**Product**

A gantry robot that stacks filled woven bags on pallets, for feed, fertiliser and mineral packers who now stack by hand.

**Why now**

- Hand stacking of 20 to 70 kg bags is slow and injures people.
- Several packers have agreed to take trial units. The first five must be running within four months.
- After that we sell 60 a year, each adapted a little to its site.

**Work to be done**

- Bags: 20 to 70 kg, 350 to 450 mm wide, 550 to 700 mm long, up to 180 mm thick. Most are 20 kg, 550 x 350 x 116 mm.
- At least 750 bags an hour while a pallet is being filled.
- Nine layers of the 20 kg bag, and up to 2,000 kg on a pallet.
- No bag may fall more than 350 mm.
- Room for at least six empty pallets, fed without a truck waiting.

**What it meets**

- Steel pallets 1,400 x 1,400 x 165 mm, 35 kg, with a 30 mm top deck.
- A conveyor brings the bags lying flat, end first. Its outlet can be set anywhere up to 2.3 m high.
- Fork trucks bring empties and take full pallets, which must stand no higher than 450 mm at hand-over.

**Site**

- Floor 4 x 6 m, ceiling 3.5 m. The control cabinet stands apart, and the customer fences the area.
- Dusty hall, two shifts.
- 380 V three-phase, 8 kW; air at 6 bar.
- The customer's truck unloads the machine, so no delivered module may exceed 1,250 kg.

**Safety**

- Emergency stop to IEC 60204-1, category 1.
- Nothing that is held up may come down when power or air fails.

**Cost**

- 25,000 euros to build, without the cabinet.

## Design

**Who moves up and down**

750 bags an hour is 4.8 s a bag. The first question is where the vertical stroke belongs. If the head lowers each bag, the first of nine layers lies 0.93 m below the last. At 1 m/s and 2.5 m/s² that costs 1.3 s down and 1.3 s up. A column that long would also rise through the 3.5 m ceiling, since the carriage already stands at 2.9 m.

So the head stays at one height and the pallet moves. A lift holds the top of the stack just under the head and steps down a layer at a time, once for every ten small bags. The price is that each bag falls the last stretch.

The conveyor may arrive up to 2.3 m high. I put the roller tops at 2,010 mm, so that bags arrive at the height at which they travel.

**Taking hold of a loose sack**

Suction loses its hold on woven, dusty cloth. I use two combs of eight bent tines that close under the bag. The pickup rollers are 50 in diameter at 75 pitch, which leaves gaps of 25 for tines of 14. Closing lifts the bag 24 mm off the rollers.

A 70 kg bag puts 43 N on each tine, at worst at its tip, 195 mm from the upright leg. That gives 8.4 N m on a 269 mm³ section, or 31 N/mm² just below the bar. At the cross-drilled hole inside the bar about half the moment is left, on 101 mm³, or 42 N/mm². Tines and side plates are stainless 304, which has no paint to rub off.

Half the bag turns each comb open with at most 67 N m. Its 50 mm air cylinder pushes it shut with 1,178 N x 0.11 m = 130 N m, and check valves keep it shut without air.

Opening tines sweep down to about 1,955 mm. Photo eyes hold the stack's top at 1,805, so a 116 mm bag already lying in the layer reaches 1,921 and is cleared by 34. The fall is then 230 mm. A bag 180 thick would be struck, so for those the controller must lower the deck further by time. The fall grows to about 280.

Side plates centre the bag across the gripper, but only friction holds it lengthwise. I limit X and Y together to 2.5 m/s² while a bag is carried, which needs a friction coefficient of 0.26; what dusty cloth gives on the tines is still to be measured. A power cut or emergency stop ends that limit: with a 20 kg bag the spring brakes alone stop X at 8 x 7.5 / 0.051 / 245 = 4.8 m/s² and Y at 3.2 x 10 / 0.041 / 105 = 7.4, and in an emergency stop the servo's full 1,100 N brakes Y at 1,100 / 105 = 10.5. That needs a coefficient above 1, and a bag lying along the travel can slide out. Before any trial unit goes out, the gripper must also close on both ends of the bag once it has run in, and have kept it there through a power cut and an emergency stop at full speed. Still to be worked out are end plates for bags 550 to 700 long that clear the bag stop, leave the way in free and open before the bag falls, and a drive that keeps them shut without air. A 70 kg bag can push on one with 70 x 1,100 / 155 = 497 N when Y alone brakes, and their weight adds to what X, Y and the turn must move. The model doesn't have this yet: its gripper still has nothing that closes on the bag's ends.

**Gantry and drives**

Four posts of 80 x 140 tube carry two side beams of 80 x 140 x 6. These run on past the rear posts to a cross beam 905 behind them, and so reach over the pickup. With bridge, bag and roller bed hanging there, the moment at the post is about 2.3 kN m, or 25 N/mm².

The bridge is two 80 x 80 x 6 tubes. Carriage, gripper and bag weigh an estimated 155 kg and bend it 0.5 mm at mid-span.

For X, two synchronised servos would each do half the work. One servo with a 30 mm cross shaft and a belt on each side cannot get out of step and saves a motor and a drive, so the cost limit decides for it. The moving 295 kg at 2.5 m/s² needs 740 N. The drive gives 6 N m x 7.5 x 0.88 / 0.051 m = 780 N, and 1,180 at peak, which must also cover friction and the motor's own inertia. The worm can run backward, so the motor has a brake.

On Y, 155 kg needs 390 N and gets 550. For the turn I estimate 8 kg m² with the largest bag. Reaching 180°/s in half a second asks 50 N m against a peak of 100. Two preloaded taper roller bearings carry the head.

At full speed the X absorbers must take 590 J, plus 59 J from the pushing drive. That is 325 J each with the carriage in the middle, and some 420 J on one side with it at an end; each is rated at 620.

**Lifting two tonnes from a low start**

Hanging the deck from the posts would put 23 kN into the frame that carries the guide rails. A scissor lift stands on the floor and arrives as its own module. A second scissor stage at the same starting angle would add 176 mm between its pins and lift the lowered deck from 386 to 562, past the 450 limit. So I use one stage, with arms 1,850 mm between pins.

The first layer needs 1,805 - 165 - 386 = 1,254 mm of rise; the lift has 1,300.

Two 100 mm rams push between the arm pairs. At the top the deck moves 5.6 mm for each millimetre of ram, the worst place in the travel. 23 kN x 5.6 is 130 kN, or 82 bar; the arms' own weight brings that to an estimated 90. Relief is at 120. A 16 l/min pump raises the deck fully in about 17 s. Screws and servos could do this too, but a standard power pack suits the cost limit.

Arms, lugs and cross tubes are S355. The arms turn on 42CrMo4 pins in greased bronze bushes.

**Empty pallets**

Four hooks hold the second pallet and all above it, while a chain-driven pusher slides the lowest onto the deck, a nominal step of 10 down. The hooks open up and outward, so the stack's weight shuts them against stops and needs no air.

Two guided air cylinders then take the stack off the hooks and set it down. They lift 3.2 kN. By then the lowest pallet has gone, so at most six are lifted; with the lifter bars and tables these weigh 2.3 kN.

**Made without tooling**

At 60 a year, with trial units due in four months, nothing deserves a mould or a casting pattern. Nearly everything structural is sawn tube, bar or channel and laser-cut plate, welded. Welding distorts, so the rail pads are milled afterwards, both rails of an axis in one set-up. The lugs' pin holes are line-bored in the weldments. Shafts and pins are turned or cut from bright bar. The pusher's acetal shoes are milled.

Motors, reducers, rails, belts, cylinders, rollers and pillow blocks are bought.

**Cables, assembly and service**

All machine cables meet in a terminal box behind the lift. Those for bridge and head climb a rear post, run through the near beam and cross to bridge and carriage in two drag chains. The gripper has a loose coil for its 270° of turn.

The frame is levelled and anchored first. Rollers and X drive follow, then the bridge, built on the bench, and the gripper. The lift slides in complete, and the magazine is aligned with its deck. The far end of the lift's base unscrews so that the wheels can be run into their channels. Two chocks laid behind the wheels hold the raised deck for service.

**Check against the brief**

- Bag sizes: width and length met. Side plates set from 340 to 500, bag stop from 550 to 800 long. Bags 180 thick can be laid only with the timed lowering, which is yet to be proved.
- 750 bags an hour: to be tested. My cycle sum gives about 845, with the next bag waiting. Stacking stops during a pallet change.
- Nine layers: met. The eighth layer's top can sink to 1.48 m, below the eyes.
- 2,000 kg: ram force met at the worst place. The welded arms are to be proof-loaded, and the fatigue of their welds worked out for two shifts of full pallets, about eight an hour with 20 kg bags and more with heavier ones.
- Fall under 350 mm: 230 for the common bag, about 280 for the thickest. The latter depends on timed lowering, so it is to be tested.
- Six empties: met, with seven.
- Conveyor at most 2.3 m: met, 2.01 m. Hand-over at most 450 mm: met, 386 mm.
- Floor and ceiling: met, 3.43 x 5.27 m and 3.2 m high with the top motor's cable.
- Supply: to be tested. The motors' shaft ratings add up to 7.99 kW. Losses come on top, so all at once would exceed 8 kW. But the 4 kW pump runs only to raise the deck, and the controller must keep X, Y and the turn still meanwhile, which leaves 5.04 kW at the shafts. Air is used at 6 bar.
- Modules under 1,250 kg: to be weighed. I estimate 970 for the lift with its power pack and 690 for the frame.
- Dust: sealed guide blocks and bearings; life to be tested.
- Stop category 1 and held loads: not met for a carried bag, which can slide out in a power cut or emergency stop. The rest is provided for by servo brakes, check valves and burst valves; to be tested.
- Cost: not costed; the parts list must be priced before release, with the end plates. The single X servo, the hydraulic lift and the welded stock sections serve it.
- First five in four months: not shown. It needs the suppliers' delivery times and a build plan that includes the end plates.

design.py (build123d, millimetres) builds the pieces and their assembly, and ends with product, the parts list, where each made piece names the folder of its shop programs. Its other words: bodies: what moves as one, the first standing still; joins: how the copies of a body hold; joints: a tree, each at 0 in the pose drawn; loops: pins that close a linkage; couples: gears, screws, belts and cables; cables: drawn only; order: each copy with the way it comes from, and how far; show: about six seconds of the product at work; stands: false if it is held, hung or bolted down; mounted: what a wall, door or bench holds; carries: the load of its use; yearly: how many are made in a year; spec: the ratings, loads, sizes and flows of such a product; drives: what moves each axis; tools: tool points with their payload; unit: two parts of one bought reducer or screw. Part 1 of 6:

FILE: design.py
"""Four-post gantry bag palletizer: bridge, carriage, turning rake gripper, roller bed, scissor lift and pallet magazine."""
from math import asin, cos, degrees, pi, radians, sin, tan

from build123d import *


X, Y, Z = Vector(1, 0, 0), Vector(0, 1, 0), Vector(0, 0, 1)
BOTH = (-1, 1)
UP = (Align.CENTER, Align.CENTER, Align.MIN)
DOWN = (Align.CENTER, Align.CENTER, Align.MAX)
STANDING = (Align.CENTER, Align.MIN)
CUT = Mode.SUBTRACT

# Stock sections: width, height and wall
POST = (80, 140, 4)
SIDE_BEAM = (80, 140, 6)
CROSS_BEAM = (140, 140, 6)
PANEL_RAIL = (80, 60, 3)
REAR_RAIL = (80, 80, 4)
GATE_RAIL = (50, 100, 3)
STIFFENER = (25, 50, 2)
MULLION = (25, 12)
BRIDGE_TUBE = (80, 80, 6)
HANGER = (120, 120, 5)
TUBE_40 = (40, 40, 4)
TUBE_50 = (50, 50, 4)
TUBE_60 = (60, 60, 3)
TUBE_40_60 = (40, 60, 3)
ARM = (120, 60, 6)
TORQUE_TUBE = (160, 80, 8)
HEAVY_TUBE = (160, 80, 12.5)
HEAD_TUBE = (40, 25, 3)
SKIRT = (50, 160, 4)
PACKER = (120, 40, 4)
STOP_BAR = (50, 70, 3)
SKID = (50, 90, 3)
PUSH_TUBE = (50, 25, 2)  # light, so that the pusher's weight lies between its shoes
LIFT_CHANNEL = (120, 53, 8)  # with parallel flanges, as is the feed channel
FEED_CHANNEL = (80, 45, 8)
STRUT_CHANNEL = (63, 40, 5)
EYE_CHANNEL = (100, 50, 5)
ANGLE_70 = (70, 70, 8)
BELT_ANGLE = (75, 50, 8)
MOTOR_ANGLE = (130, 90, 10)
STRIP_ANGLE = (20, 20, 2)
GUARD_ANGLE = (40, 30, 3)

# Frame
POST_X, POST_Y = 1025, 1130
FOOT, FOOT_T, ANCHORS = 260, 15, 200
BEAM_Z = 2575
TOP = BEAM_Z + SIDE_BEAM[1]
REAR_X = -1930
INNER_X, INNER_Y, OUTER_Y = POST_X - POST[1] / 2, POST_Y - POST[0] / 2, POST_Y + POST[0] / 2
BEAM_L, BEAM_X = POST_X - REAR_X - CROSS_BEAM[0], (POST_X + REAR_X) / 2
CAP_T, GUSSET = 3, 130
PANEL_RAIL_Z, REAR_RAIL_Z, EYE_RAIL_Z, LOW_RAIL_Z, GATE_Z = 1890, 1910, 1805, 615, 805
EYE_PITCH = 560
SPARE_HOLE, POST_HOLES, LOW_RAIL_HOLES = 10, [(z, x) for z in (550, 1850) for x in (-5, 55)], 1800
PANEL_H, PANEL_T, PANEL_DEEP, PANEL_SCREWS = 650, 2, 55, 230
PANEL_Z = (PANEL_RAIL_Z + PANEL_RAIL[1] / 2 + BEAM_Z) / 2
RIVET_NUT_HOLE, RIVET_NUT_HEAD = 9, 1.5  # M6 blind rivet nuts
PANEL_EDGE, PANEL_HOLE = INNER_X - RIVET_NUT_HEAD, 8  # wide holes take up the welded frame's error
WINDOW, WINDOW_Z = (990, 395), 2235
PANE, PANE_ROOM, STRIP_SCREWS = (1030, 540, 4), 2, 220
TRAY, TRAY_T, TRAY_L, TRAY_END, TRAY_Z = (100, 35), 2, 1555, 1087, 2578
CABLE_HOLE, CABLE_HOLE_X, CABLE_EYE_ZS = 50, -1126, (300, 1050, 1800)
SERVO_HOLE_X, SERVO_EYE_YS, SERVO_CLIMB = 900, (-800, -350, 100), (995, 190)  # the way of the X servo's cables
CABLE_EYE_REACH = -CABLE_HOLE_X - POST_X - POST[1] / 2

# Profile rails and blocks, size 25 to ISO 12090-1, and their stops
RAIL_W, RAIL_H, RAIL_WAIST, RAIL_PITCH, RAIL_SINK = 23, 22, 16.6, 60, 9
BLOCK, BLOCK_HOLES, BLOCK_TAP = (84, 48, 40), 35, 8
X_RAIL_L, Y_RAIL_L = 2700, 1560
RAIL_PAD, RAIL_SEAT, X_PADS, Y_PADS = (40, 10), 7, 3, 2  # flat bar, milled down to the seat but for a datum shoulder
# Hydraulic shock absorbers: thread, stroke, length, lock nut across flats
X_DAMPER, Y_DAMPER, DAMPER_PITCH, DAMPER_NUT_T, OVERRUN = (33, 50, 189, 41), (25, 25, 145, 32), 1.5, 6, 5
X_STOP_POST, Y_STOP_POST = (60, 30), (50, 20)
X_STOP, Y_STOP = X_RAIL_L / 2 + 8, Y_RAIL_L / 2 + 20

# Toothed belts, HTD 8M to ISO 13050
BELT_PITCH, BELT_W, BELT_T = 8, 30, 2.6
X_TEETH, Y_TEETH = 40, 32
X_PULLEY, Y_PULLEY = 100.5, 80.1
PULLEY_W, PULLEY_HUB = 38, 16
CLAMP, CLAMP_HOLES, COVER_T = (56, 60, 12), (32, 42), 6
IDLER_GAP, CHEEK_T, CHEEK_BACK, AXLE_D, AXLE_L, DRAW_SCREWS = 50, 10, 60, 20, 112, 90
IDLER_NOTCH = (42, 70)

# X drive
SHAFT_D, KEY, KEYSEAT = 30, (40, 8, 7), 4  # DIN 6885 A 8 x 7
PAD, PAD_SCREWS = (140, 240, 20), (90, 200)
WORM_FOOT, WORM_OFFSET, WORM_FACE, WORM_HOLES, X_RATIO = 72, 63, 105, (100, 85), 7.5
SHAFT_Z = TOP + PAD[2] + WORM_FOOT
X_BELT_Y, X_IDLER, CROSS_SHAFT_L = 1065, -1920, 2310
# Pillow blocks: bore, centre height, length, width, bolt spacing, slot, foot, housing radius, ring diameter, ring's short and long end
UCP206 = (30, 42.9, 165, 48, 121, 17, 17, 41, 39.7, 15.9, 22.2)
UCP204 = (20, 33.3, 127, 38, 95, 13, 14, 31.7, 28.2, 12.7, 18.3)
BLOCK_BOLT, RISER = 14, (UCP206[2], 50, SHAFT_Z - TOP - UCP206[1])
# Servo motors: flange, length, pilot, bolt circle, screw, shaft, shaft length; those of X and Y have a spring brake
X_SERVO = (110, 260, 95, 130, 8, 19, 40)
Y_SERVO = (80, 180, 70, 90, 6, 19, 35)
C_SERVO = (60, 120, 50, 70, 5, 14, 30)
SERVO_FLANGE_T = 10
REDUCER_L, REDUCER_PILOT, REDUCER_PCD, REDUCER_SHAFT_L = 115, 80, 100, 50
Y_RATIO, Y_SHAFT, C_RATIO, C_SHAFT = 10, 22, 100, 20

# Bridge and carriage
BRIDGE_X, HEAD_Y = -1470, -260
X_RANGE, Y_REACH = (-40, 2075), 600
BRIDGE_L, TUBE_X, BRIDGE_END, BRIDGE_VENTS = 2584, 120, (320, 135, 8), [(-100, 12), (-100, -40)]
SADDLE, SADDLE_BLOCKS, SADDLE_LAND, FACING = (460, 80, 14), 380, 280, 1  # the blocks' seats are faced by so much after welding
SADDLE_Z = TOP + RAIL_SEAT + BLOCK[2]
BRIDGE_Z = SADDLE_Z + SADDLE[2]
BRIDGE_TOP = BRIDGE_Z + BRIDGE_TUBE[1]
BRIDGE_SIDE = TUBE_X + BRIDGE_TUBE[0] / 2
Y_BELT_X, Y_PULLEY_Y, Y_MOTOR_X, MOTOR_ANGLE_L = -220, 830, -241, 170
ANGLE_SCREWS, ANGLE_SCREWS_AT, SHELF = (40, 136), 52, (240, 170, 10)
CARRIAGE_Z, CARRIAGE_L, CARRIAGE_T, CARRIAGE_BLOCKS = BRIDGE_TOP + RAIL_SEAT + BLOCK[2], 300, 14, 200
# The absorbers' tips, from the middle of the rail and over its tube; they meet the bridge's side and the carriage plate's edge
X_DAMPER_AT = ((X_RANGE[1] - X_RANGE[0]) / 2 + BRIDGE_SIDE + OVERRUN, (BRIDGE_Z + BRIDGE_TOP) / 2 - TOP)
Y_DAMPER_AT = (Y_REACH + CARRIAGE_L / 2 + OVERRUN, CARRIAGE_Z + CARRIAGE_T / 2 - BRIDGE_TOP)
DRAG, DRAG_PITCH, DRAG_END, DRAG_SCREWS, DRAG_LUGS = (70, 35), 50, 60, 30, 80.4
X_DRAG = (125, 150, 1150)  # bend radius, lower run, upper run
Y_DRAG = (75, 500, 250)
X_DRAG_AT = (-150, -OUTER_Y - TRAY[0] / 2, TRAY_Z + TRAY_T)
Y_TRAY_L, Y_TRAY_Y, Y_TRAY_Z, TRAY_EYE_YS = 900, -330, BRIDGE_Z + 21, (-700, -360, -20)
Y_DRAG_AT = (BRIDGE_X + BRIDGE_SIDE + TRAY[0] / 2, HEAD_Y - Y_DRAG[2] + DRAG_END / 2, Y_TRAY_Z + TRAY_T)
X_ANCHOR, Y_ANCHOR = X_DRAG_AT[0] - X_DRAG[1] + DRAG_END / 2, Y_DRAG_AT[1] + Y_DRAG[1] - DRAG_END / 2
TOW, TOW_T, TOW_OVER = 80, 4, 9
X_TOW_Z = X_DRAG_AT[2] + 2 * X_DRAG[0] + DRAG[1] + TOW_OVER
Y_TOW_Z = Y_DRAG_AT[2] + 2 * Y_DRAG[0] + DRAG[1] + TOW_OVER

# Turning head; heights of its turned pieces count from the hub's flange face
HUB_Z = 2360
HOUSING_FOOT, CUP_SEAT, COLLAR_TOP, HOUSING_TOP = 50, 62, 131, 160
TAPER = (40, 68, 19)  # taper roller bearing 32008
SEAL = (40, 56, 7)
RING_THREAD, RING_PITCH, RING_NOSE, RING_H, RING_BORE, RING_PINS = 72, 1.5, 5, 14, 48, (5, 58)  # the screw ring that preloads the bearings
CONE_SEAT, HUB_SEAT = 40.02, 34.98
HOUSING_PCD, HUB_PCD, HUB_PILOT, HUB_BORE, HUB_TOP, HUB_KEY = 124, 100, 60, 35, 45, (36, 10, 8)
HUB_KEY_Z, HUB_KEYSEAT, HUB_KEYWAY = 21, 5, 20.8  # DIN 6885, 10 wide
SPINDLE_TOP, SPINDLE_BORE_DEEP, SPINDLE_KEYWAY = 162, 44, (12.8, 6, 30)  # DIN 6885, 6 wide
HANGER_FOOT = (150, 180, 15)
HANGER_Z = HUB_Z + HOUSING_TOP + HANGER_FOOT[2]

# Gripper, measured from the hub's flange face
HEAD_PLATE = (140, 410, 10)
HEAD_TUBE_L, HEAD_TUBE_Y, HEAD_PAD = 680, 200, (140, 40, 15)
HEAD_PAD_X, HEAD_UNDER = (HEAD_TUBE_L - HEAD_PAD[0]) / 2, -HEAD_PLATE[2] - HEAD_TUBE[1] - HEAD_PAD[2]
PIVOT_X, PIVOT_Z = HEAD_PAD_X, HEAD_UNDER - UCP204[1]
COMB_ARM_Y, COMB_SHAFT_L, LEVER_T, LEVER_R, SWING = 242, 530, 15, 136, 72  # the swing takes the cylinder's whole stroke
LEVER_PIN = (LEVER_R * sin(radians(SWING / 2)), LEVER_R * cos(radians(SWING / 2)))
BAR, BAR_L, BAR_DROP = 25, 600, 45
COMB_FORK = (55, 20)  # across the prongs, and their length
TINES, TINE_PITCH, TINE_D, TINE_DROP, TINE_REACH, TINE_BEND = 8, 75, 14, 250, 195, 30
TINE_HOLE, TINE_TIP = 14.1, 2
SIDE_BAR, SIDE_BAR_X, SIDE_SCREWS, SHEET_T = (30, 12), 145, 140, 2
SIDE_GAP, SIDE_GAPS = 380, (340, 500)  # between the side plates: as set for the drawn bag, and the least and the most
SIDE_PLATE, SIDE_T, SIDE_BEND = (340, 243, 125), 4, 6  # neck, depth and flange; inside radius
SIDE_WING, SIDE_FLARE = (360, 70, 130), 20  # between the two bends, length past each, height
# Air cylinders ISO 15552: bore, cap, body, rear eye; both have a 20 rod, an ISO 8140 fork, a spherical rear eye MP6 and 16 pins
GRIP_CYLINDER, HOOK_CYLINDER = (50, 65, 266, 27), (63, 75, 281, 32)
STROKE, ROD_OUT, CLEVIS_PIN, CLEVIS_W, LUG_T = 160, 101, 16, 32, 8
EYE_W, EYE_BALL_W, EYE_GRIP = 15, 21, 38
LUG_H = PIVOT_Z + LEVER_PIN[1] + HEAD_PLATE[2]

# Roller bed
ROLLER_D, ROLLER_L, ROLLER_Z, ROLLER_X = 50, 790, 1985, -1970
ROLLER_HEAD, ROLLER_TRACKS = 43, (12, 26)
INFEED_PITCH, ROLLER_STUB, STUB_FLATS = 120, 12, 10  # the last roller has a motor inside, and a threaded stub with two flats
PICKUP_YS = [HEAD_Y + TINE_PITCH * (k - 4) for k in range(10)]
ROLLER_YS = PICKUP_YS + [PICKUP_YS[-1] + INFEED_PITCH * k for k in range(1, 9)]
BED_Z, BED_FROM, BED_TO, BED_PLATE_FROM, BED_PLATE_T = 1930, -690, 1150, -605, 6
BAG_EYE_Y, HOLD_EYE_Y = PICKUP_YS[1] + TINE_PITCH / 2, ROLLER_YS[11] + INFEED_PITCH / 2  # both look up between two rollers
BED_ARM_YS, BED_TIE_Y, BED_ARM_L, BED_HANGER_L = (BAG_EYE_Y - 80, 920), HOLD_EYE_Y - 80, 995, 880
BAG_STOP, BAG_STOP_T, BAG_STOP_SET, BAG_STOP_SCREWS = (400, 100, 180), 5, 125, 280  # it centres bags 550 to 800 long
BAG_STOP_Z, BAG_STOP_POST_L, BAG_STOP_BAR_Y = ROLLER_Z + ROLLER_D / 2 + 5, 140, BED_FROM + 30
BED_GUARD_YS, BED_GUARD_Z = (-460, 320, 920), 2015
GUIDE, GUIDE_FROM, GUIDE_POST_YS = (600, 150, 4), 350, (440, 860)
GUIDE_GAP, FLARE_L, FLARE = SIDE_GAP - 4, 220, 25  # the guides are set to steer the bag between the gripper's side plates
GUIDE_POST, GUIDE_ARM, POST_TAP = (230, 20, 20), (36, 8), (18, 24)  # the posts' thread and drill depths
BED_MOTOR = (-830, 2340)
BED_DRIVE = Vector(0, BED_MOTOR[0] - ROLLER_YS[0], BED_MOTOR[1] - ROLLER_Z)
GEARMOTOR_PCD, GUARD, GUARD_T, GUARD_SCREWS = 80, (420, 110, 60), 1.5, (320, 140)
GUARD_AT = BED_DRIVE.length - 140

# Scissor lift
LIFT_X, BASE_Y, DECK_Y = 930, 1100, 1080
BASE_Z = PACKER[1]
BASE_TOP = BASE_Z + LIFT_CHANNEL[0]
DECK_UNDER, DECK_T = 380, 6
DECK_TOP, RIB_Z = DECK_UNDER + DECK_T, DECK_UNDER - TUBE_50[1]
DECK_INNER = DECK_Y - SKIRT[0]
WHEEL_D, WHEEL_W, WHEEL_LIP, WHEEL_OUT, TRACK_GATE = 98, 40, 4, 55, 120  # 6 under the idle flange of the rolled channel
BALL_BEARING = (25, 52, 15)  # 6205
LOW_PIN_Z, HIGH_PIN_Z = BASE_Z + LIFT_CHANNEL[2] + WHEEL_D / 2, RIB_Z - LIFT_CHANNEL[2] - WHEEL_D / 2
ARM_L, ARM_END, PIN_Y, LIFT_TRAVEL = 1850, 55, -940, 1300
LOW_ANGLE = degrees(asin((HIGH_PIN_Z - LOW_PIN_Z) / ARM_L))
CENTRE = Vector(0, PIN_Y + ARM_L / 2 * cos(radians(LOW_ANGLE)), (LOW_PIN_Z + HIGH_PIN_Z) / 2)
INNER_ARM_X, OUTER_ARM_X, TRACK_X, RAM_X = 745, 820, 635, 560
BOSS_D, BOSS_L, BUSH_D, PIN_D, LIFT_LUG_T, LUG_R, DECK_LUG_R = 70, 69, 48, 40, 20, 45, 42
END_GRIP, RAM_GRIP, PIN_HEAD, PIN_HEAD_D, PIN_FLAT, KEEPER = 120, 86, 6, 56, 22, (40, 12, 8)
THRUST_T = 5  # those in the forks are faced from 9 to suit the welded frames, which takes up 4 each way
CENTRE_BOSS_D, CENTRE_BOSS_L, CENTRE_BUSH_D, JOURNAL_D, PIN_SEAT_D, CENTRE_HEAD_D = 85, 80, 68, 60, 55, 68
JOURNAL_L = CENTRE_BOSS_L + OUTER_ARM_X - INNER_ARM_X - BOSS_L + 0.5
CENTRE_GRIP, PIN_PRESS = JOURNAL_L + CENTRE_BOSS_L, 0.05
DOUBLER, DOUBLER_AT = (320, 130, 10), -90
NIPPLE, NIPPLE_DEEP, GREASE_WAY, GREASE_OUT = 10, 8, 9, 4  # DIN 71412, M10 x 1
END_OUTLET, CENTRE_OUTLET = END_GRIP / 2, CENTRE_BOSS_L / 2
STRAP, SOLE_L, SOLE_Y, CHOCK_L, CHOCK_Y = (900, 10, 40), 870, 545, 660, -500
RAM_FOOT, RAM_HEAD = (728, -25), (165, 115)  # along and across the outer and the inner arm
OUTER_TUBE_AT, INNER_TUBE_AT, LUG_RIM = (870, 0), (-140, -15), 18
RAM_BORE, RAM_ROD, RAM_TUBE, RAM_CLOSED, RAM_EYE_W, RAM_PORT = 100, 56, 115, 600, 45, 93
REST_Y, RIB_PITCH, PACKER_L, PACKER_X, SOCKET_HOLE = 660, 350, 280, 670, 26
CLEAT_L, CLEAT_SCREWS, CLEAT_OUT = 96, 52, 42
STOP_BAR_L, STOP_FACE, STRUT_X, STRUT_L, UPRIGHT_H, PALLET_EYE_Z = 1100, -740, 380, 280, 175, 135
DECK_HOLE, DECK_FLAG, DECK_FLAG_Y = (-180, -825), (100, 60, 6), -1015

# Pallet magazine
SKID_X, SKID_TOP, MAG_FROM, SKID_TO = 450, DECK_TOP + 10, 1200, 2790  # the pallet steps down onto the deck; the feet are shimmed to keep 5 to 15
TIE_TOP, TIE_YS, TAIL_Y = SKID_TOP - SKID[1], (1485, 2600), 3635
WING_X, WING_TOP, WING_YS, WING_LEG_YS = 1020, 385, (1230, 1590, 2430), (1310, 2430)
MAG_FOOT, MAG_FOOT_T = 130, 8
MAG_Y, GUIDE_TOP = 2010, 1600
FEED_X, FEED_L, FEED_CENTRES, FEED_TRAVEL = 200, 2720, 2540, 2050
FEED_Y, FEED_Z = MAG_FROM + FEED_L / 2, TIE_TOP - UCP206[1]
FEED_BEARING_X, SPROCKET_KEY, FEED_MOTOR_X, TORQUE_ARM, FEED_STOP = 175, 10, -278.5, 170, 1194
RETURN_BEARING_X, TAKE_UP, JACK_LUG, JACK_LUG_Y, JACK_DROP = 100, 25, (30, 20, 10), 87, 9
WEAR_STRIP, WEAR_STRIP_FLOOR, WEAR_STRIP_SCREWS = (2320, 30, 11), 4, [(y - FEED_Y, 0) for y in (*TIE_YS, TAIL_Y)]
CHAIN_PITCH, SPROCKET_TEETH = 12.7, 30  # ISO 606 08B-1
LINK_GAP, LINK_T, LINK_HOLES = 12, 1.5, [(s * CHAIN_PITCH / 2, 13.7) for s in BOTH]  # outer link with upright two-hole attachments
SPROCKET_R = CHAIN_PITCH / 2 / sin(pi / SPROCKET_TEETH)
SLED, SLED_Y, SLED_Z, SLED_BAR = (300, 310, 10), 3585, TIE_TOP + 84, (30, 70)
SHOE, SHOE_SCREWS, SHOE_PITCH, SHOE_SLEEVE = (80, 60, 38), 44, 230, (8.4, 12, 18)  # 4 from the upper flange and from each web
PUSH_FACE, PUSH_BAR_L, PUSH_ARM_L = 2715, 700, 960
TAIL_GUARD, TAIL_GUARD_SCREWS = (1100, 320, 70), (960, 360)
TAIL_GUARD_AT = (FEED_L - TAIL_GUARD[0]) / 2
# Two guided air cylinders under the stack take it off the hooks and let it down on the skids
LIFTER, LIFTER_STROKE, LIFTER_TOP_HOLES, LIFTER_SIDE_HOLES = (162, 78, 299), 250, (130, 40), (80, 128)
LIFTER_HOLES_Z, LIFTER_PLATE, LIFTER_PLATE_Z, LIFTER_EARTH_Z, LIFTER_BAR = 200, (160, 240, 10), 220, 120, (1160, 70, 15)
LIFTER_Z = SKID_TOP - 5 - LIFTER_BAR[2]
# The hook shafts lie under the way of a truck's forks, which pass between the hooks
HOOK_X, HOOK_Z, HOOK_REACH, HOOK_Y, HOOK_SHAFT_L, HOOK_LIFT, HOOK_SWING = 770, 600, 115, 375, 890, 35, 70
HOOK_POST, HOOK_POST_L, HOOK_STOP, HEEL_DROP, HOOK_RESERVE = (50, 25), 305, (35, 25, 20), 35, 3  # reserve: the stroke left when the heels lie on their stops
HOOK_STUB_TOP = HOOK_Z + LEVER_PIN[0] - sum(HOOK_CYLINDER[2:]) - ROD_OUT - STROKE + HOOK_RESERVE - LUG_H
SIDE_GUIDE, SIDE_GUIDE_Z, SIDE_GUIDE_PLAY, LEAD_IN, LEAD_IN_ANGLE = (70, 310, 12), 330, 10, 50, 20

# Switches and services
TAB, TAB_HOLE, SENSOR_D, SENSOR_HOLE, SENSOR_NOSE, SENSOR_TAIL = (40, 80, 5), 60, 18, 18.5, 48, 22
SWITCH_NOSE, SWITCH_GAP = 55, 4  # half of the switches' reach; it is set with their two nuts
SERVICE, SERVICE_Y = (1440, 240, 6), 300
FRAME_EARTH, SHELF_EARTH, CARRIAGE_EARTH = (-20, 70), (20, 50), (70, 110)
CLIP_Y, CLIP_R, CLIP_REACH, CLIP_T = 32, 4.8, 11.5, 1.8
CLIP_SCREWS = [(x, CLIP_Y + CLIP_REACH) for x in (-770, -560, -350)]
TERMINAL_BOX, GLANDS, GLAND_PITCH = (500, 200, 120), 20, 24
BUTTON_PAD, BUTTON_SCREWS, BUTTON_Z, VALVE_SCREWS, TIE_MOUNT = (40, 110, 8), 90, 1300, 70, 25
# Place on the plate, and screw spacing
SERVICES = [("Stop button", 650, BUTTON_SCREWS), ("Terminal box", 300, 530), ("Hook valve", -100, VALVE_SCREWS), ("Lifter valve", -245, VALVE_SCREWS),
            ("Lifter valve", -390, VALVE_SCREWS), ("Air unit", -590, 110)]
POWER_PACK_AT = (-1500, 700, 0)

# What it stacks
BAG, LAYERS = (550, 350, 116), 9
PALLET, EMPTY_PALLET, PALLET_DECK = (1330, 1400, 150), (1400, 1400, 165), 30
PALLET_Y = STOP_FACE + PALLET[1] / 2 + 5
STACK_RISE = LIFTER_Z + LIFTER_BAR[2] + LIFTER_STROKE - SKID_TOP - HOOK_LIFT - EMPTY_PALLET[2]  # the lifters take the empties so far off the hooks

CLEAR = {4: 4.5, 5: 5.5, 6: 6.6, 8: 9, 10: 11, 14: 15.5}
COUNTERBORE = {6: 11, 8: 15}
PIN_PLAY, SLIP = 0.08, 0.04  # taken off the lift's pins, and off shafts that slide into bearings
WELD_PLAY = 0.2  # on each side of a bar or tube that is welded into a cut opening
CAP_HEAD = {4: 7, 5: 8.5, 6: 10, 8: 13, 10: 16}
SUNK_HEAD = {6: 13.44, 10: 22.4}  # ISO 10642
HEX_HEAD = {8: (13, 5.3), 14: (21, 8.8)}
HEX_KEY = {4: 3, 5: 4, 6: 5, 8: 6, 10: 8}
CIRCLIP = {16: (15.2, 1), 25: (23.9, 1.2), 40: (37.5, 1.75), 52: (55, 2), 55: (52, 2)}  # DIN 471 and 472: groove diameter, thickness


def at(x=0, y=0, z=0, along=X, up=Z):
    """A place at which a piece's own x points along, and its own z up."""
    return Location(Plane((x, y, z), x_dir=along, z_dir=up))


def grid(dx, dy, nx=2, ny=2):
    return [((i - (nx - 1) / 2) * dx, (j - (ny - 1) / 2) * dy) for i in range(nx) for j in range(ny)]


def circle_of(d, count, start=45):
    return [(d / 2 * cos(radians(start + 360 * k / count)), d / 2 * sin(radians(start + 360 * k / count))) for k in range(count)]


# ---------------------------------------------------------------- stock shapes: sections lie along x, plates on z = 0


def box_tube(section, length):
    w, h, wall = section
    with BuildPart() as tube:
        with BuildSketch(Plane.YZ):
            RectangleRounded(w, h, 2 * wall)
            RectangleRounded(w - 2 * wall, h - 2 * wall, wall, mode=CUT)
        extrude(amount=length / 2, both=True)
    return tube.part


def channel(section, length):
    w, h, wall = section
    with BuildPart() as bar:
        with BuildSketch(Plane.YZ):
            Rectangle(w, h, align=STANDING)
            with Locations((0, wall)):
                Rectangle(w - 2 * wall, h, align=STANDING, mode=CUT)
        extrude(amount=length / 2, both=True)
    return bar.part


def angle_bar(section, length):
    w, h, wall = section
    with BuildPart() as bar:
        with BuildSketch(Plane.YZ):
            Rectangle(w, wall, align=Align.MIN)
            Rectangle(wall, h, align=Align.MIN)
        extrude(amount=length / 2, both=True)
    return bar.part


def flat_bar(length, width, height):
    with BuildPart() as bar:
        Box(length, width, height)
    return bar.part


def plate(length, width, thickness, corner=3, holes=()):
    """holes: (diameter, points) pairs."""
    with BuildPart() as part:
        with BuildSketch():
            RectangleRounded(length, width, corner)
            for d, points in holes:
                with Locations(*points):
                    Circle(d / 2, mode=CUT)
        extrude(amount=thickness)
    return part.part


def shaped_plate(outline, thickness, eyes=(), holes=()):
    """An anticlockwise outline, with round eyes (radius, point) added and holes (diameter, points) cut."""
    with BuildPart() as part:
        with BuildSketch():
            Polygon(*outline, align=None)
            for r, point in eyes:
                with Locations(point):
                    Circle(r)
            for d, points in holes:
                with Locations(*points):
                    Circle(d / 2, mode=CUT)
        extrude(amount=thickness)
    return part.part


def folded(line, thickness, length, inside=None):
    """Sheet along x whose middle follows the (y, z) line; the inside radius is one thickness unless it is given."""
    with BuildPart() as sheet:
        with BuildSketch(Plane.YZ):
            with BuildLine():
                FilletPolyline(*line, radius=(inside or thickness) + thickness / 2)
            trace(line_width=thickness)
        extrude(amount=length / 2, both=True)
    return sheet.part


def tapped_post(length, width, height):
    """Square bar with an M8 thread in its +x end."""
    with BuildPart() as post:
        Box(length, width, height)
        with Locations(at(length / 2, 0, 0, Y, X)):
            Hole(4, POST_TAP[0])
            add(turned((0, -POST_TAP[1] - 2), (3.4, -POST_TAP[1]), (3.4, 0), (0, 0)), mode=CUT)
    return post.part


def turned(*profile):
    """A (radius, z) outline revolved about z."""
    with BuildPart() as part:
        with BuildSketch(Plane.XZ):
            Polygon(*profile, align=None)
        revolve(axis=Axis.Z)
    return part.part


def ring(bore, outside, width):
    return turned((bore / 2, 0), (outside / 2, 0), (outside / 2, width), (bore / 2, width))


def keyed_shaft(start, end, keys):
    """Bright bar along x with DIN 6885 keyseats on top."""
    with BuildPart() as shaft:
        with BuildSketch(Plane.YZ.offset(start)):
            Circle(SHAFT_D / 2)
        extrude(amount=end - start)
        with BuildSketch(Plane.XY.offset(SHAFT_D / 2 - KEYSEAT)):
            with Locations(*[(x, 0) for x in keys]):
                SlotOverall(*KEY[:2])
        extrude(amount=KEY[2], mode=CUT)
    return shaft.part


# ---------------------------------------------------------------- frame


def make_foot_plate():
    return plate(FOOT, FOOT, FOOT_T, 10, [(18, grid(ANCHORS, ANCHORS))])  # M16 floor anchors


def make_post():
    length = BEAM_Z - FOOT_T
    with BuildPart() as post:
        add(box_tube(POST, length))
        with Locations((PANEL_Z - FOOT_T - length / 2, 0, POST[1] / 2)), GridLocations(PANEL_SCREWS, 1, 3, 1):
            Hole(RIVET_NUT_HOLE / 2, POST[2] + 1)
    return post.part


def make_corner_post():
    """The near front post has four spare holes in its outer face."""
    with BuildPart() as post:
        add(make_post())
        with Locations(*[at(z - (BEAM_Z + FOOT_T) / 2, -POST[0] / 2, -x, X, -Y) for z, x in POST_HOLES]):
            Hole(SPARE_HOLE / 2, POST[2] + 1)
    return post.part


def rail_holes(length):
    return grid(RAIL_PITCH, 0, round(length / RAIL_PITCH), 1)


def guide_tube(section, length, rail):
    """The tap for the rail's screws runs on through the pad into the tube."""
    with BuildPart() as tube:
        add(box_tube(section, length))
        with Locations((0, 0, section[1] / 2)), Locations(*rail_holes(rail)):
            Hole(3, section[2] + 1)
    return tube.part


def rail_pad(length):
    """The seats, shoulders and holes of both rails of an axis are cut in one set-up, after welding."""
    with BuildPart() as pad:
        Box(length, *RAIL_PAD, align=UP)
        with Locations((0, RAIL_W / 2, RAIL_SEAT)):
            Box(length, *RAIL_PAD, align=(Align.CENTER, Align.MAX, Align.MIN), mode=CUT)
        with Locations(*rail_holes(length)):
            Hole(3)
    return pad.part


def make_x_rail_pad():
    return rail_pad(X_RAIL_L / X_PADS)


def make_y_rail_pad():
    return rail_pad(Y_RAIL_L / Y_PADS)


def stop_post(section, height, d):
    """Flat bar along x, tapped for a shock absorber."""
    with BuildPart() as post:
        Box(height + section[0] / 2, *section, align=(Align.MIN, Align.CENTER, Align.CENTER))
        with Locations((height, 0)):
            Hole(d / 2)
    return post.part


def make_x_stop_post():
    return stop_post(X_STOP_POST, X_DAMPER_AT[1], X_DAMPER[0])


def make_y_stop_post():
    return stop_post(Y_STOP_POST, Y_DAMPER_AT[1], Y_DAMPER[0])


def make_side_beam():
    return guide_tube(SIDE_BEAM, BEAM_L, X_RAIL_L)


# The cables enter from below, and leave into the tray or, in a straight line, toward the X servo
BEAM_WAYS = [at(CABLE_HOLE_X - BEAM_X, 0, -SIDE_BEAM[1] / 2, X, -Z), at(CABLE_HOLE_X - BEAM_X, -SIDE_BEAM[0] / 2, 0, X, -Y),
             at(SERVO_HOLE_X - BEAM_X, SIDE_BEAM[0] / 2, 0, X, Y)]


def make_cable_beam():
    """The near side beam."""
    with BuildPart() as beam:
        add(make_side_beam())
        with Locations(*BEAM_WAYS):
            Hole(CABLE_HOLE / 2, SIDE_BEAM[2] + 1)
    return beam.part


def make_rear_beam():
    return box_tube(CROSS_BEAM, 2 * (OUTER_Y - CAP_T))


def make_front_beam():
    with BuildPart() as beam:
        add(make_rear_beam())
        with Locations((0, 0, CROSS_BEAM[1] / 2)), GridLocations(PAD_SCREWS[1], PAD_SCREWS[0], 2, 2):
            Hole(3, CROSS_BEAM[2] + 1)
    return beam.part


def make_beam_cap():
    return plate(*CROSS_BEAM[:2], CAP_T, 2 * CROSS_BEAM[2], [(5, [(0, -55)])])  # vent hole


def gusset(side):
    return shaped_plate([(12, 0), (side, 0), (side, 10), (10, side), (0, side), (0, 12)], 6)


def make_gusset():
    return gusset(GUSSET)


def make_panel_rail():
    return box_tube(PANEL_RAIL, 2 * INNER_X)


def make_gate_rail():
    return box_tube(GATE_RAIL, 2 * INNER_X)


def make_rear_rail():
    return box_tube(REAR_RAIL, 2 * INNER_Y)


def make_low_rail():
    with BuildPart() as rail:
        add(box_tube(TUBE_50, 2 * INNER_Y))
        with GridLocations(LOW_RAIL_HOLES, 1, 2, 1):
            Hole(SPARE_HOLE / 2)
    return rail.part


def make_eye_rail():
    with BuildPart() as rail:
        add(box_tube(TUBE_40, 2 * INNER_Y))
        with GridLocations(EYE_PITCH, 1, 4, 1):
            Hole(SENSOR_HOLE / 2)
    return rail.part


def make_sensor_tab():
    w, h, t = TAB
    return shaped_plate([(-w / 2, 0), (w / 2, 0), (w / 2, TAB_HOLE), (-w / 2, TAB_HOLE)], t, [(h - TAB_HOLE, (0, TAB_HOLE))], [(SENSOR_HOLE, [(0, TAB_HOLE)])])


def make_cable_eye():  # it holds a bundle to the post or under the bridge's tray
    reach, r = CABLE_EYE_REACH, CABLE_HOLE / 2 + 5
    return shaped_plate([(0, -r), (reach, -r), (reach, r), (0, r)], SIDE_BEAM[2], [(r, (0, 0))], [(CABLE_HOLE, [(0, 0)])])


def service_screws(name, x, spacing):
    return [(x + a, b) for a, b in (grid(spacing, 160) if name == "Terminal box" else grid(0, spacing, 1))]


def make_service_plate():
    return plate(*SERVICE, 10, [(6, [FRAME_EARTH]), *[(6, service_screws(*unit)) for unit in SERVICES]])


def make_button_pad():
    return plate(*BUTTON_PAD, holes=[(6, grid(0, BUTTON_SCREWS, 1))])


PANEL_LINE = [(s * (PANEL_EDGE - PANEL_T / 2), z) for s in BOTH for z in (PANEL_DEEP, PANEL_T / 2)[::-s]]


def make_panel():
    with BuildPart() as panel:
        add(folded(PANEL_LINE, PANEL_T, PANEL_H))
        with BuildSketch():
            with Locations((WINDOW_Z - PANEL_Z, 0)):
                RectangleRounded(WINDOW[1], WINDOW[0], 35)
        extrude(amount=PANEL_T, mode=CUT)
        with Locations(at(0, 0, POST[0] / 2, X, Y)), GridLocations(PANEL_SCREWS, 1, 3, 1):
            Hole(PANEL_HOLE / 2)
    return panel.part


def make_panel_stiffener():
    return box_tube(STIFFENER, 2 * INNER_X - 20)


MULLION_L = PANE[1] + 2 * PANE_ROOM


def make_mullion():
    with BuildPart() as mullion:
        Box(MULLION_L, *MULLION)
        with Locations((0, 3)), GridLocations(STRIP_SCREWS, 1, 3, 1):
            Hole(2.5)
    return mullion.part


def make_window():
    return plate(*PANE, 5)


def make_window_strip():
    with BuildPart() as strip:
        add(angle_bar(STRIP_ANGLE, PANE[1] - 20))
        with Locations((0, MULLION[0] / 2 + 3 - PANE[2])), GridLocations(STRIP_SCREWS, 1, 3, 1):
            Hole(CLEAR[5] / 2)
    return strip.part


TRAY_LINE = [((TRAY_T - TRAY[0]) / 2, TRAY[1]), ((TRAY_T - TRAY[0]) / 2, TRAY_T / 2), ((TRAY[0] - TRAY_T) / 2, TRAY_T / 2), ((TRAY[0] - TRAY_T) / 2, TRAY[1])]


def tray(length, anchor):
    with BuildPart() as part:
        add(folded(TRAY_LINE, TRAY_T, length))
        with Locations((anchor, 0)), GridLocations(DRAG_SCREWS, DRAG_LUGS, 2, 2):
            Hole(CLEAR[5] / 2)
    return part.part


def make_front_tray():
    return tray(TRAY_L, X_ANCHOR - TRAY_END + TRAY_L / 2)


def make_rear_tray():
    return folded(TRAY_LINE, TRAY_T, TRAY_L)


def make_bridge_tray():
    return tray(Y_TRAY_L, Y_ANCHOR - Y_TRAY_Y)


def make_tray_end():
    return plate(*TRAY, CAP_T)


# ---------------------------------------------------------------- X drive and bridge


def make_riser():
    with BuildPart() as riser:
        Box(*RISER, align=UP)
        with GridLocations(UCP206[4], 1, 2, 1):
            Hole(BLOCK_BOLT / 2)
    return riser.part


def make_gearbox_pad():
    with BuildPart() as pad:
        add(plate(*PAD, 5, [(CLEAR[6], grid(*PAD_SCREWS))]))
        with Locations((0, 0, PAD[2])), GridLocations(*WORM_HOLES, 2, 2):
            CounterBoreHole(CLEAR[8] / 2, COUNTERBORE[8] / 2, 9)
    return pad.part


CROSS_KEYS = (PULLEY_HUB / 2 - X_BELT_Y, 0, X_BELT_Y - PULLEY_HUB / 2)


def make_cross_shaft():
    return keyed_shaft(-CROSS_SHAFT_L / 2, CROSS_SHAFT_L / 2, CROSS_KEYS)


def idler_cheek(drop):
    """The axle slides 12 each way in the slot to tighten the belt."""
    with BuildPart() as cheek:
        with BuildSketch() as outline:
            Polygon((-CHEEK_BACK, -drop), (45, -drop), (45, 30), (-CHEEK_BACK, 30), align=None)
            fillet(outline.vertices().group_by(Axis.X)[-1].sort_by(Axis.Y)[-1], 28)
            SlotCenterToCenter(24, AXLE_D + 0.3, mode=CUT)
        extrude(amount=CHEEK_T)
    return cheek.part


def make_x_idler_cheek():
    return idler_cheek(SHAFT_Z - TOP)


def make_y_idler_cheek():
    return idler_cheek(30)


def idler_back(drop):
    half = -Y_BELT_X - BRIDGE_SIDE
    return shaped_plate([(-half, -drop), (half, -drop), (half, 30), (-half, 30)], CHEEK_T, holes=[(CLEAR[8], grid(DRAW_SCREWS, 0, 2, 1))])


def make_x_idler_back():
    with BuildPart() as back:
        add(idler_back(SHAFT_Z - TOP))
        Box(*IDLER_NOTCH, CHEEK_T, align=UP, mode=CUT)  # the pulley is drawn back into this notch
    return back.part


def make_y_idler_back():
    return idler_back(65)


def make_idler_gusset():
    return gusset(110)


def chamfered_bar(d, length):
    r, h = d / 2, length / 2
    return turned((0, -h), (r - 1, -h), (r, 1 - h), (r, h - 1), (r - 1, h), (0, h))


def make_idler_axle():
    with BuildPart() as axle:
        add(chamfered_bar(AXLE_D - SLIP, AXLE_L))
        with Locations(*[at(0, 0, s * DRAW_SCREWS / 2, Y, X) for s in BOTH]):
            Hole(4)
    return axle.part


def make_bridge_tube():
    return guide_tube(BRIDGE_TUBE, BRIDGE_L, Y_RAIL_L)


def make_bridge_end():
    return plate(*BRIDGE_END, holes=[(SPARE_HOLE, BRIDGE_VENTS)])


SADDLE_HOLES = [(s * SADDLE_BLOCKS / 2 + x, y) for s in BOTH for x, y in grid(BLOCK_HOLES, BLOCK_HOLES)]
SPLITTER_SCREWS = grid(110, 0, 2, 1)


def make_saddle():
    length, width, t = SADDLE
    with BuildPart() as saddle:
        with BuildSketch(Plane.XY.offset(-FACING)):
            RectangleRounded(length, width, 5)
            Rectangle(2 * BRIDGE_SIDE, BRIDGE_L / 2 - POST_Y, align=STANDING)
            with Locations(*SADDLE_HOLES):
                Circle(CLEAR[6] / 2, mode=CUT)
            with Locations(*SPLITTER_SCREWS):
                Circle(3, mode=CUT)
        extrude(amount=t + FACING)
        with GridLocations(SADDLE_LAND + length, 1, 2, 1):
            Box(length, length, FACING, align=DOWN, mode=CUT)  # the blocks' seats
    return saddle.part


CLAMP_OUT = 40


def make_belt_bracket():
    with BuildPart() as bracket:
        add(angle_bar(BELT_ANGLE, CLAMP[1]))
        with Locations((0, CLAMP_OUT)), GridLocations(CLAMP_HOLES[1], CLAMP_HOLES[0], 2, 2):
            Hole(3)
    return bracket.part


def make_clamp_cover():
    return plate(*CLAMP[:2], COVER_T, 3, [(CLEAR[6], grid(*CLAMP_HOLES))])


SHELF_X = Y_MOTOR_X - MOTOR_ANGLE[1] + SHELF[0] / 2


def make_motor_shelf():
    earths = [(SHELF_EARTH[0], s * SHELF_EARTH[1]) for s in BOTH]
    return plate(*SHELF, 5, [(6, earths), (8, [(Y_MOTOR_X - ANGLE_SCREWS_AT - SHELF_X + x, y) for x, y in grid(*ANGLE_SCREWS)])])


Y_PULLEY_Z = CARRIAGE_Z - BELT_T - Y_PULLEY / 2


def make_motor_angle():
    with BuildPart() as bracket:
        add(angle_bar(MOTOR_ANGLE, MOTOR_ANGLE_L))
        with Locations(at(0, Y_PULLEY_Z - BRIDGE_Z, up=-Z)):
            Hole(REDUCER_PILOT / 2)  # H7
            with Locations(*circle_of(REDUCER_PCD, 4)):
                CounterSinkHole(CLEAR[6] / 2, SUNK_HEAD[6] / 2, counter_sink_angle=90)  # the pulley runs close over these
        with Locations(at(0, 0, ANGLE_SCREWS_AT, Z, Y)), GridLocations(*ANGLE_SCREWS, 2, 2):
            Hole(CLEAR[8] / 2)
    return bracket.part


def make_x_tow_post():
    return box_tube(TUBE_40, X_TOW_Z - BRIDGE_TOP)


def make_y_tow_post():
    return box_tube(TUBE_40, Y_TOW_Z - CARRIAGE_Z - CARRIAGE_T)


def make_tow_plate():
    return plate(TOW + 56, 56, TOW_T, 5, [(CLEAR[6], [(TOW / 2 + x, y) for x, y in grid(DRAG_SCREWS, DRAG_SCREWS)] + [(-TOW / 2, 0)])])


# ---------------------------------------------------------------- carriage and turning head

CARRIAGE_HOLES = [(a + x, b + y) for a, b in grid(2 * TUBE_X, CARRIAGE_BLOCKS) for x, y in grid(BLOCK_HOLES, BLOCK_HOLES)]
Y_CLAMPS, CARRIAGE_LAND, CARRIAGE_WINDOW = (-30, 30), 180, (104, 104, 6)
CARRIAGE_HOLDS = [(s * CARRIAGE_EARTH[0], s * CARRIAGE_EARTH[1]) for s in BOTH]


def make_carriage_plate():
    with BuildPart() as part:
        with BuildSketch(Plane.XY.offset(-FACING)):
            RectangleRounded(2 * BRIDGE_SIDE, CARRIAGE_L, 8)
            with Locations((Y_BELT_X + 20, 0)):
                RectangleRounded(110, 130, 8)
            RectangleRounded(*CARRIAGE_WINDOW, mode=CUT)
            with Locations(*CARRIAGE_HOLES):
                Circle(CLEAR[6] / 2, mode=CUT)
            with Locations(*[(Y_BELT_X, y) for y in Y_CLAMPS]), GridLocations(CLAMP_HOLES[1], CLAMP_HOLES[0], 2, 2):
                Circle(3, mode=CUT)
            with Locations(*CARRIAGE_HOLDS):  # they hold it on the mill; one takes the earth screw
                Circle(3, mode=CUT)
        extrude(amount=CARRIAGE_T + FACING)
        with GridLocations(CARRIAGE_LAND + CARRIAGE_L, 1, 2, 1):
            Box(CARRIAGE_L, CARRIAGE_L, FACING, align=DOWN, mode=CUT)  # the blocks' seats, on both sides of the hanger's weld
    return part.part


def make_hanger():
    return box_tube(HANGER, CARRIAGE_Z - FACING - HANGER_Z)


def make_hanger_foot():
    with BuildPart() as foot:
        add(plate(*HANGER_FOOT, 10, [(REDUCER_PILOT, [(0, 0)]), (8, circle_of(HOUSING_PCD, 6, 30))]))  # one H7 bore centres reducer and housing
        with Locations(*[(x, y, HANGER_FOOT[2]) for x, y in circle_of(REDUCER_PCD, 4)]):
            CounterBoreHole(CLEAR[6] / 2, COUNTERBORE[6] / 2, 7)
    return foot.part


RING_Z = COLLAR_TOP + TAPER[2]


def make_bearing_housing():
    cup, seal, pilot, top = TAPER[1] / 2, SEAL[1] / 2, REDUCER_PILOT / 2 - 0.02, HOUSING_TOP + 5
    thread = RING_THREAD / 2
    with BuildPart() as housing:
        add(turned((seal + 1, HOUSING_FOOT), (44, HOUSING_FOOT), (45, HOUSING_FOOT + 1), (45, HOUSING_TOP - 17), (48, HOUSING_TOP - 14), (71, HOUSING_TOP - 14),
            (72, HOUSING_TOP - 13),
                   (72, HOUSING_TOP - 1), (71, HOUSING_TOP), (pilot, HOUSING_TOP), (pilot, top - 1), (pilot - 1, top), (thread + 0.5, top), (thread, top - 0.5),
                   (thread, RING_Z + RING_NOSE), (thread + 0.5, RING_Z + RING_NOSE), (thread + 0.5, RING_Z + 2), (cup + 0.5, RING_Z + 2), (cup, RING_Z + 1.5),
                   (cup, CUP_SEAT), (cup - 3.5, CUP_SEAT), (cup - 3.5, CUP_SEAT - 2), (seal, CUP_SEAT - 2), (seal, HOUSING_FOOT + 1)))
        with Locations(*[(x, y, HOUSING_TOP) for x, y in circle_of(HOUSING_PCD, 6, 30)]):
            Hole(CLEAR[8] / 2)
    return housing.part


def make_screw_ring():  # a pin spanner turns it down on the upper cup until the spindle drags 1 N m; threadlocker keeps it there
    r, nose, bore, pin = RING_THREAD / 2, TAPER[1] / 2 - 0.5, RING_BORE / 2, RING_PINS[0]
    with BuildPart() as part:
        add(turned((29, 0), (nose, 0), (nose, RING_NOSE), (r - 1, RING_NOSE), (r, RING_NOSE + 1), (r, RING_H - 1), (r - 1, RING_H), (bore, RING_H), (bore, 2), (27, 2)))
        with Locations((0, 0, RING_H)), GridLocations(RING_PINS[1], 1, 2, 1):
            add(turned((0, -1.5 * pin), (pin / 2, -1.2 * pin), (pin / 2, 0), (0, 0)), mode=CUT)
    return part.part


def relief(r, shoulder, width=2):
    """The undercut in which a ground diameter ends at its shoulder."""
    return [(r, shoulder - width), (r - 0.4, shoulder - width), (r - 0.4, shoulder)]


def make_spindle():
    seat, hub, bore, low = CONE_SEAT / 2, HUB_SEAT / 2, C_SHAFT / 2, CUP_SEAT + TAPER[2]
    with BuildPart() as spindle:
        add(turned((0, -16), (13.5, -16), (15, -14.5), (15, -6), (13.8, -6), (13.8, -3),  # M30 x 1.5 for a KM6 nut
                   (hub - 0.5, -3), (hub, -2.5), *relief(hub, HUB_TOP), (seat - 0.5, HUB_TOP), (seat, HUB_TOP + 1.5),
                   *relief(seat, low), (24, low), (24, COLLAR_TOP), *relief(seat, COLLAR_TOP, -2)[::-1],
                   (seat, SPINDLE_TOP - 1), (seat - 1, SPINDLE_TOP), (bore + 0.5, SPINDLE_TOP), (bore, SPINDLE_TOP - 0.5), (bore, SPINDLE_TOP - SPINDLE_BORE_DEEP),
                   (0, SPINDLE_TOP - SPINDLE_BORE_DEEP)))
        with Locations((0, 0, SPINDLE_TOP)):
            Box(*SPINDLE_KEYWAY, align=(Align.MIN, Align.CENTER, Align.MAX), mode=CUT)
        with BuildSketch(Plane.YZ.offset(HUB_BORE / 2 - HUB_KEYSEAT)):
            with Locations((0, HUB_KEY_Z)):
                SlotOverall(*HUB_KEY[:2], rotation=90)
        extrude(amount=HUB_KEY[2], mode=CUT)
    return spindle.part


def make_hub():
    bore, pilot = HUB_BORE / 2, HUB_PILOT / 2 - 0.02
    with BuildPart() as hub:
        add(turned((bore + 0.5, -5), (pilot - 1, -5), (pilot, -4), (pilot, 0), (62, 0), (63, 1), (63, 14), (62, 15), (32, 15), (30, 17), (30, HUB_TOP - 1), (29, HUB_TOP),
                   (bore + 0.5, HUB_TOP), (bore, HUB_TOP - 0.5), (bore, -4.5)))
        Box(HUB_KEYWAY, HUB_KEY[1], 3 * HUB_TOP, align=(Align.MIN, Align.CENTER, Align.CENTER), mode=CUT)
        with Locations(*circle_of(HUB_PCD, 6, 30)):
            Hole(5)
    return hub.part


# ---------------------------------------------------------------- gripper

HEAD_VALVE_Y = -135


def make_head_plate():
    valve = [(x, HEAD_VALVE_Y) for x, _ in grid(VALVE_SCREWS, 0, 2, 1)]
    return plate(*HEAD_PLATE, 8, [(HUB_PILOT, [(0, 0)]), (CLEAR[10], circle_of(HUB_PCD, 6, 30)), (6, valve)])


def make_head_tube():
    return box_tube(HEAD_TUBE, HEAD_TUBE_L)


def make_head_pad():  # tapped for a pillow block
    with BuildPart() as pad:
        Box(*HEAD_PAD)
        with GridLocations(UCP204[4], 1, 2, 1):
            Hole(5)
    return pad.part


def make_side_bar():  # it carries a side plate
    with BuildPart() as bar:
        Box(2 * HEAD_TUBE_Y + HEAD_TUBE[0], *SIDE_BAR)
        with GridLocations(SIDE_SCREWS, 1, 3, 1):
            Hole(4)
    return bar.part


OUTRIGGER_L = 56

def make_outrigger():
    return box_tube(HEAD_TUBE, OUTRIGGER_L)


FLAG_L = HOUSING_TOP - SWITCH_NOSE - SWITCH_GAP


def make_home_flag():
    return flat_bar(FLAG_L, BAR, BAR)


def make_cylinder_lug():
    return shaped_plate([(-16, -LUG_H), (16, -LUG_H), (16, 0), (-16, 0)], LUG_T, [(16, (0, 0))], [(CLEVIS_PIN + 0.25, [(0, 0)])])


def comb_arm(lever):  # its fork straddles the tine bar and is welded on both faces, with a leg of 4 beside the outer tine
    half, tip = COMB_FORK[0] / 2, -BAR_DROP - COMB_FORK[1]
    with BuildPart() as arm:
        with BuildSketch():
            Circle(22)
            Polygon((-half, tip), (half, tip), (20, 0), (-20, 0), align=None)
            with Locations((0, -BAR_DROP - BAR / 2)):
                Rectangle(BAR + 2 * WELD_PLAY, BAR, mode=CUT)
            if lever:
                SlotCenterPoint((LEVER_PIN[0] / 2, LEVER_PIN[1] / 2), LEVER_PIN, 32)
                with Locations(LEVER_PIN):
                    Circle(CLEVIS_PIN / 2, mode=CUT)
            Circle(UCP204[0] / 2, mode=CUT)
        extrude(amount=LEVER_T)
        with Locations(at(-22, 0, LEVER_T / 2, Y, -X)):
            Hole(3, 16)  # set screw
    return arm.part


def make_comb_arm():
    return comb_arm(False)


def make_comb_lever():
    return comb_arm(True)


def make_tine_bar():
    with BuildPart() as bar:
        Box(BAR_L, BAR, BAR)
        with GridLocations(TINE_PITCH, 1, TINES, 1):
            Hole(TINE_HOLE / 2)
            with Locations(at(0, -BAR / 2, 0, X, Y)):
                Hole(CLEAR[6] / 2, BAR / 2)
    return bar.part


def make_comb_shaft():
    return chamfered_bar(UCP204[0] - SLIP, COMB_SHAFT_L)


def make_tine():
    with BuildPart() as tine:
        with BuildLine(Plane.XZ):
            FilletPolyline((0, -BAR_DROP), (0, -TINE_DROP), (-TINE_REACH, -TINE_DROP), radius=TINE_BEND)
        with BuildSketch(Plane.XY.offset(-BAR_DROP)):
            Circle(TINE_D / 2)
        sweep()
        chamfer(tine.faces().filter_by(GeomType.PLANE).edges(), TINE_TIP)  # blunt, so that it pierces no bag
        with Locations(at(0, 0, -BAR_DROP - BAR / 2, Y, X)):
            Hole(3)  # the cross screw keeps it from turning and from dropping out
    return tine.part


SIDE_SLOT = [gap / 2 + SIDE_T - SIDE_BAR_X for gap in SIDE_GAPS]


def make_side_plate():  # its neck passes between the pillow blocks, and its flared wings under the tine bar
    (neck, depth, flange), (between, wing, high), mid = SIDE_PLATE, SIDE_WING, SIDE_T / 2
    half = [(between / 2, mid), (between / 2 + wing * cos(radians(SIDE_FLARE)), mid - wing * sin(radians(SIDE_FLARE)))]
    with BuildPart() as side:
        add(folded([(mid, depth), (mid, mid), (flange, mid)], SIDE_T, neck, SIDE_BEND))
        with BuildSketch(Plane.XY.offset(depth)):
            with BuildLine():
                FilletPolyline(*[(-x, y) for x, y in reversed(half)], *half, radius=SIDE_BEND + mid)
            trace(line_width=SIDE_T)
        extrude(amount=high, dir=-Z)
        with BuildSketch():
            with Locations((0, sum(SIDE_SLOT) / 2)), GridLocations(SIDE_SCREWS, 1, 3, 1):
                SlotCenterToCenter(SIDE_SLOT[1] - SIDE_SLOT[0], CLEAR[8], rotation=90)  # set to the bag's width
        extrude(amount=SIDE_T, mode=CUT)
    return side.part


# ---------------------------------------------------------------- roller bed


def make_bed_hanger():
    return box_tube(TUBE_40, BED_HANGER_L)


def make_bed_arm():
    return box_tube(TUBE_40_60, BED_ARM_L)


def make_bed_rail():
    return box_tube(TUBE_40_60, BED_TO - BED_FROM)


ROLLER_HOLES = (CLEAR[8], [(y, ROLLER_Z - BED_Z) for y in ROLLER_YS])


def make_finger_plate():
    """The tines pass between its fingers."""
    with BuildPart() as comb:
        with BuildSketch():
            with Locations((BED_PLATE_FROM, 0)):
                Rectangle(BED_TO - BED_PLATE_FROM, 14, align=Align.MIN)
            with Locations(*[(y, 5) for y in ROLLER_YS]):
                RectangleRounded(36, 68, 8, align=STANDING)
            with Locations(*ROLLER_HOLES[1][:-1]):
                Circle(ROLLER_HOLES[0] / 2, mode=CUT)
            with Locations(ROLLER_HOLES[1][-1]), Locations((0, -ROLLER_STUB / 2)):
                Rectangle(STUB_FLATS + 0.3, 40, align=STANDING, mode=CUT)  # it keeps the motor roller's axle from turning
        extrude(amount=BED_PLATE_T)
    return comb.part


def make_bed_plate():
    guard = (6, [(y, BED_GUARD_Z + 18 - BED_Z) for y in BED_GUARD_YS])
    return shaped_plate([(BED_PLATE_FROM, 0), (BED_TO, 0), (BED_TO, 120), (BED_PLATE_FROM, 120)], BED_PLATE_T, holes=[ROLLER_HOLES, guard])


BED_GUARD_L, BED_GUARD_Y = 1660, 310


def make_bed_guard():
    with BuildPart() as guard:
        add(angle_bar(GUARD_ANGLE, BED_GUARD_L))
        with Locations(*[at(BED_GUARD_Y - y, 0, 18, X, Y) for y in BED_GUARD_YS]):
            Hole(CLEAR[6] / 2)
    return guard.part


BED_DRIVE_AT = at(ROLLER_X, ROLLER_YS[0], ROLLER_Z, BED_DRIVE, X)
GUARD_HOLES = [(GUARD_AT + x, y) for x, y in grid(*GUARD_SCREWS)]
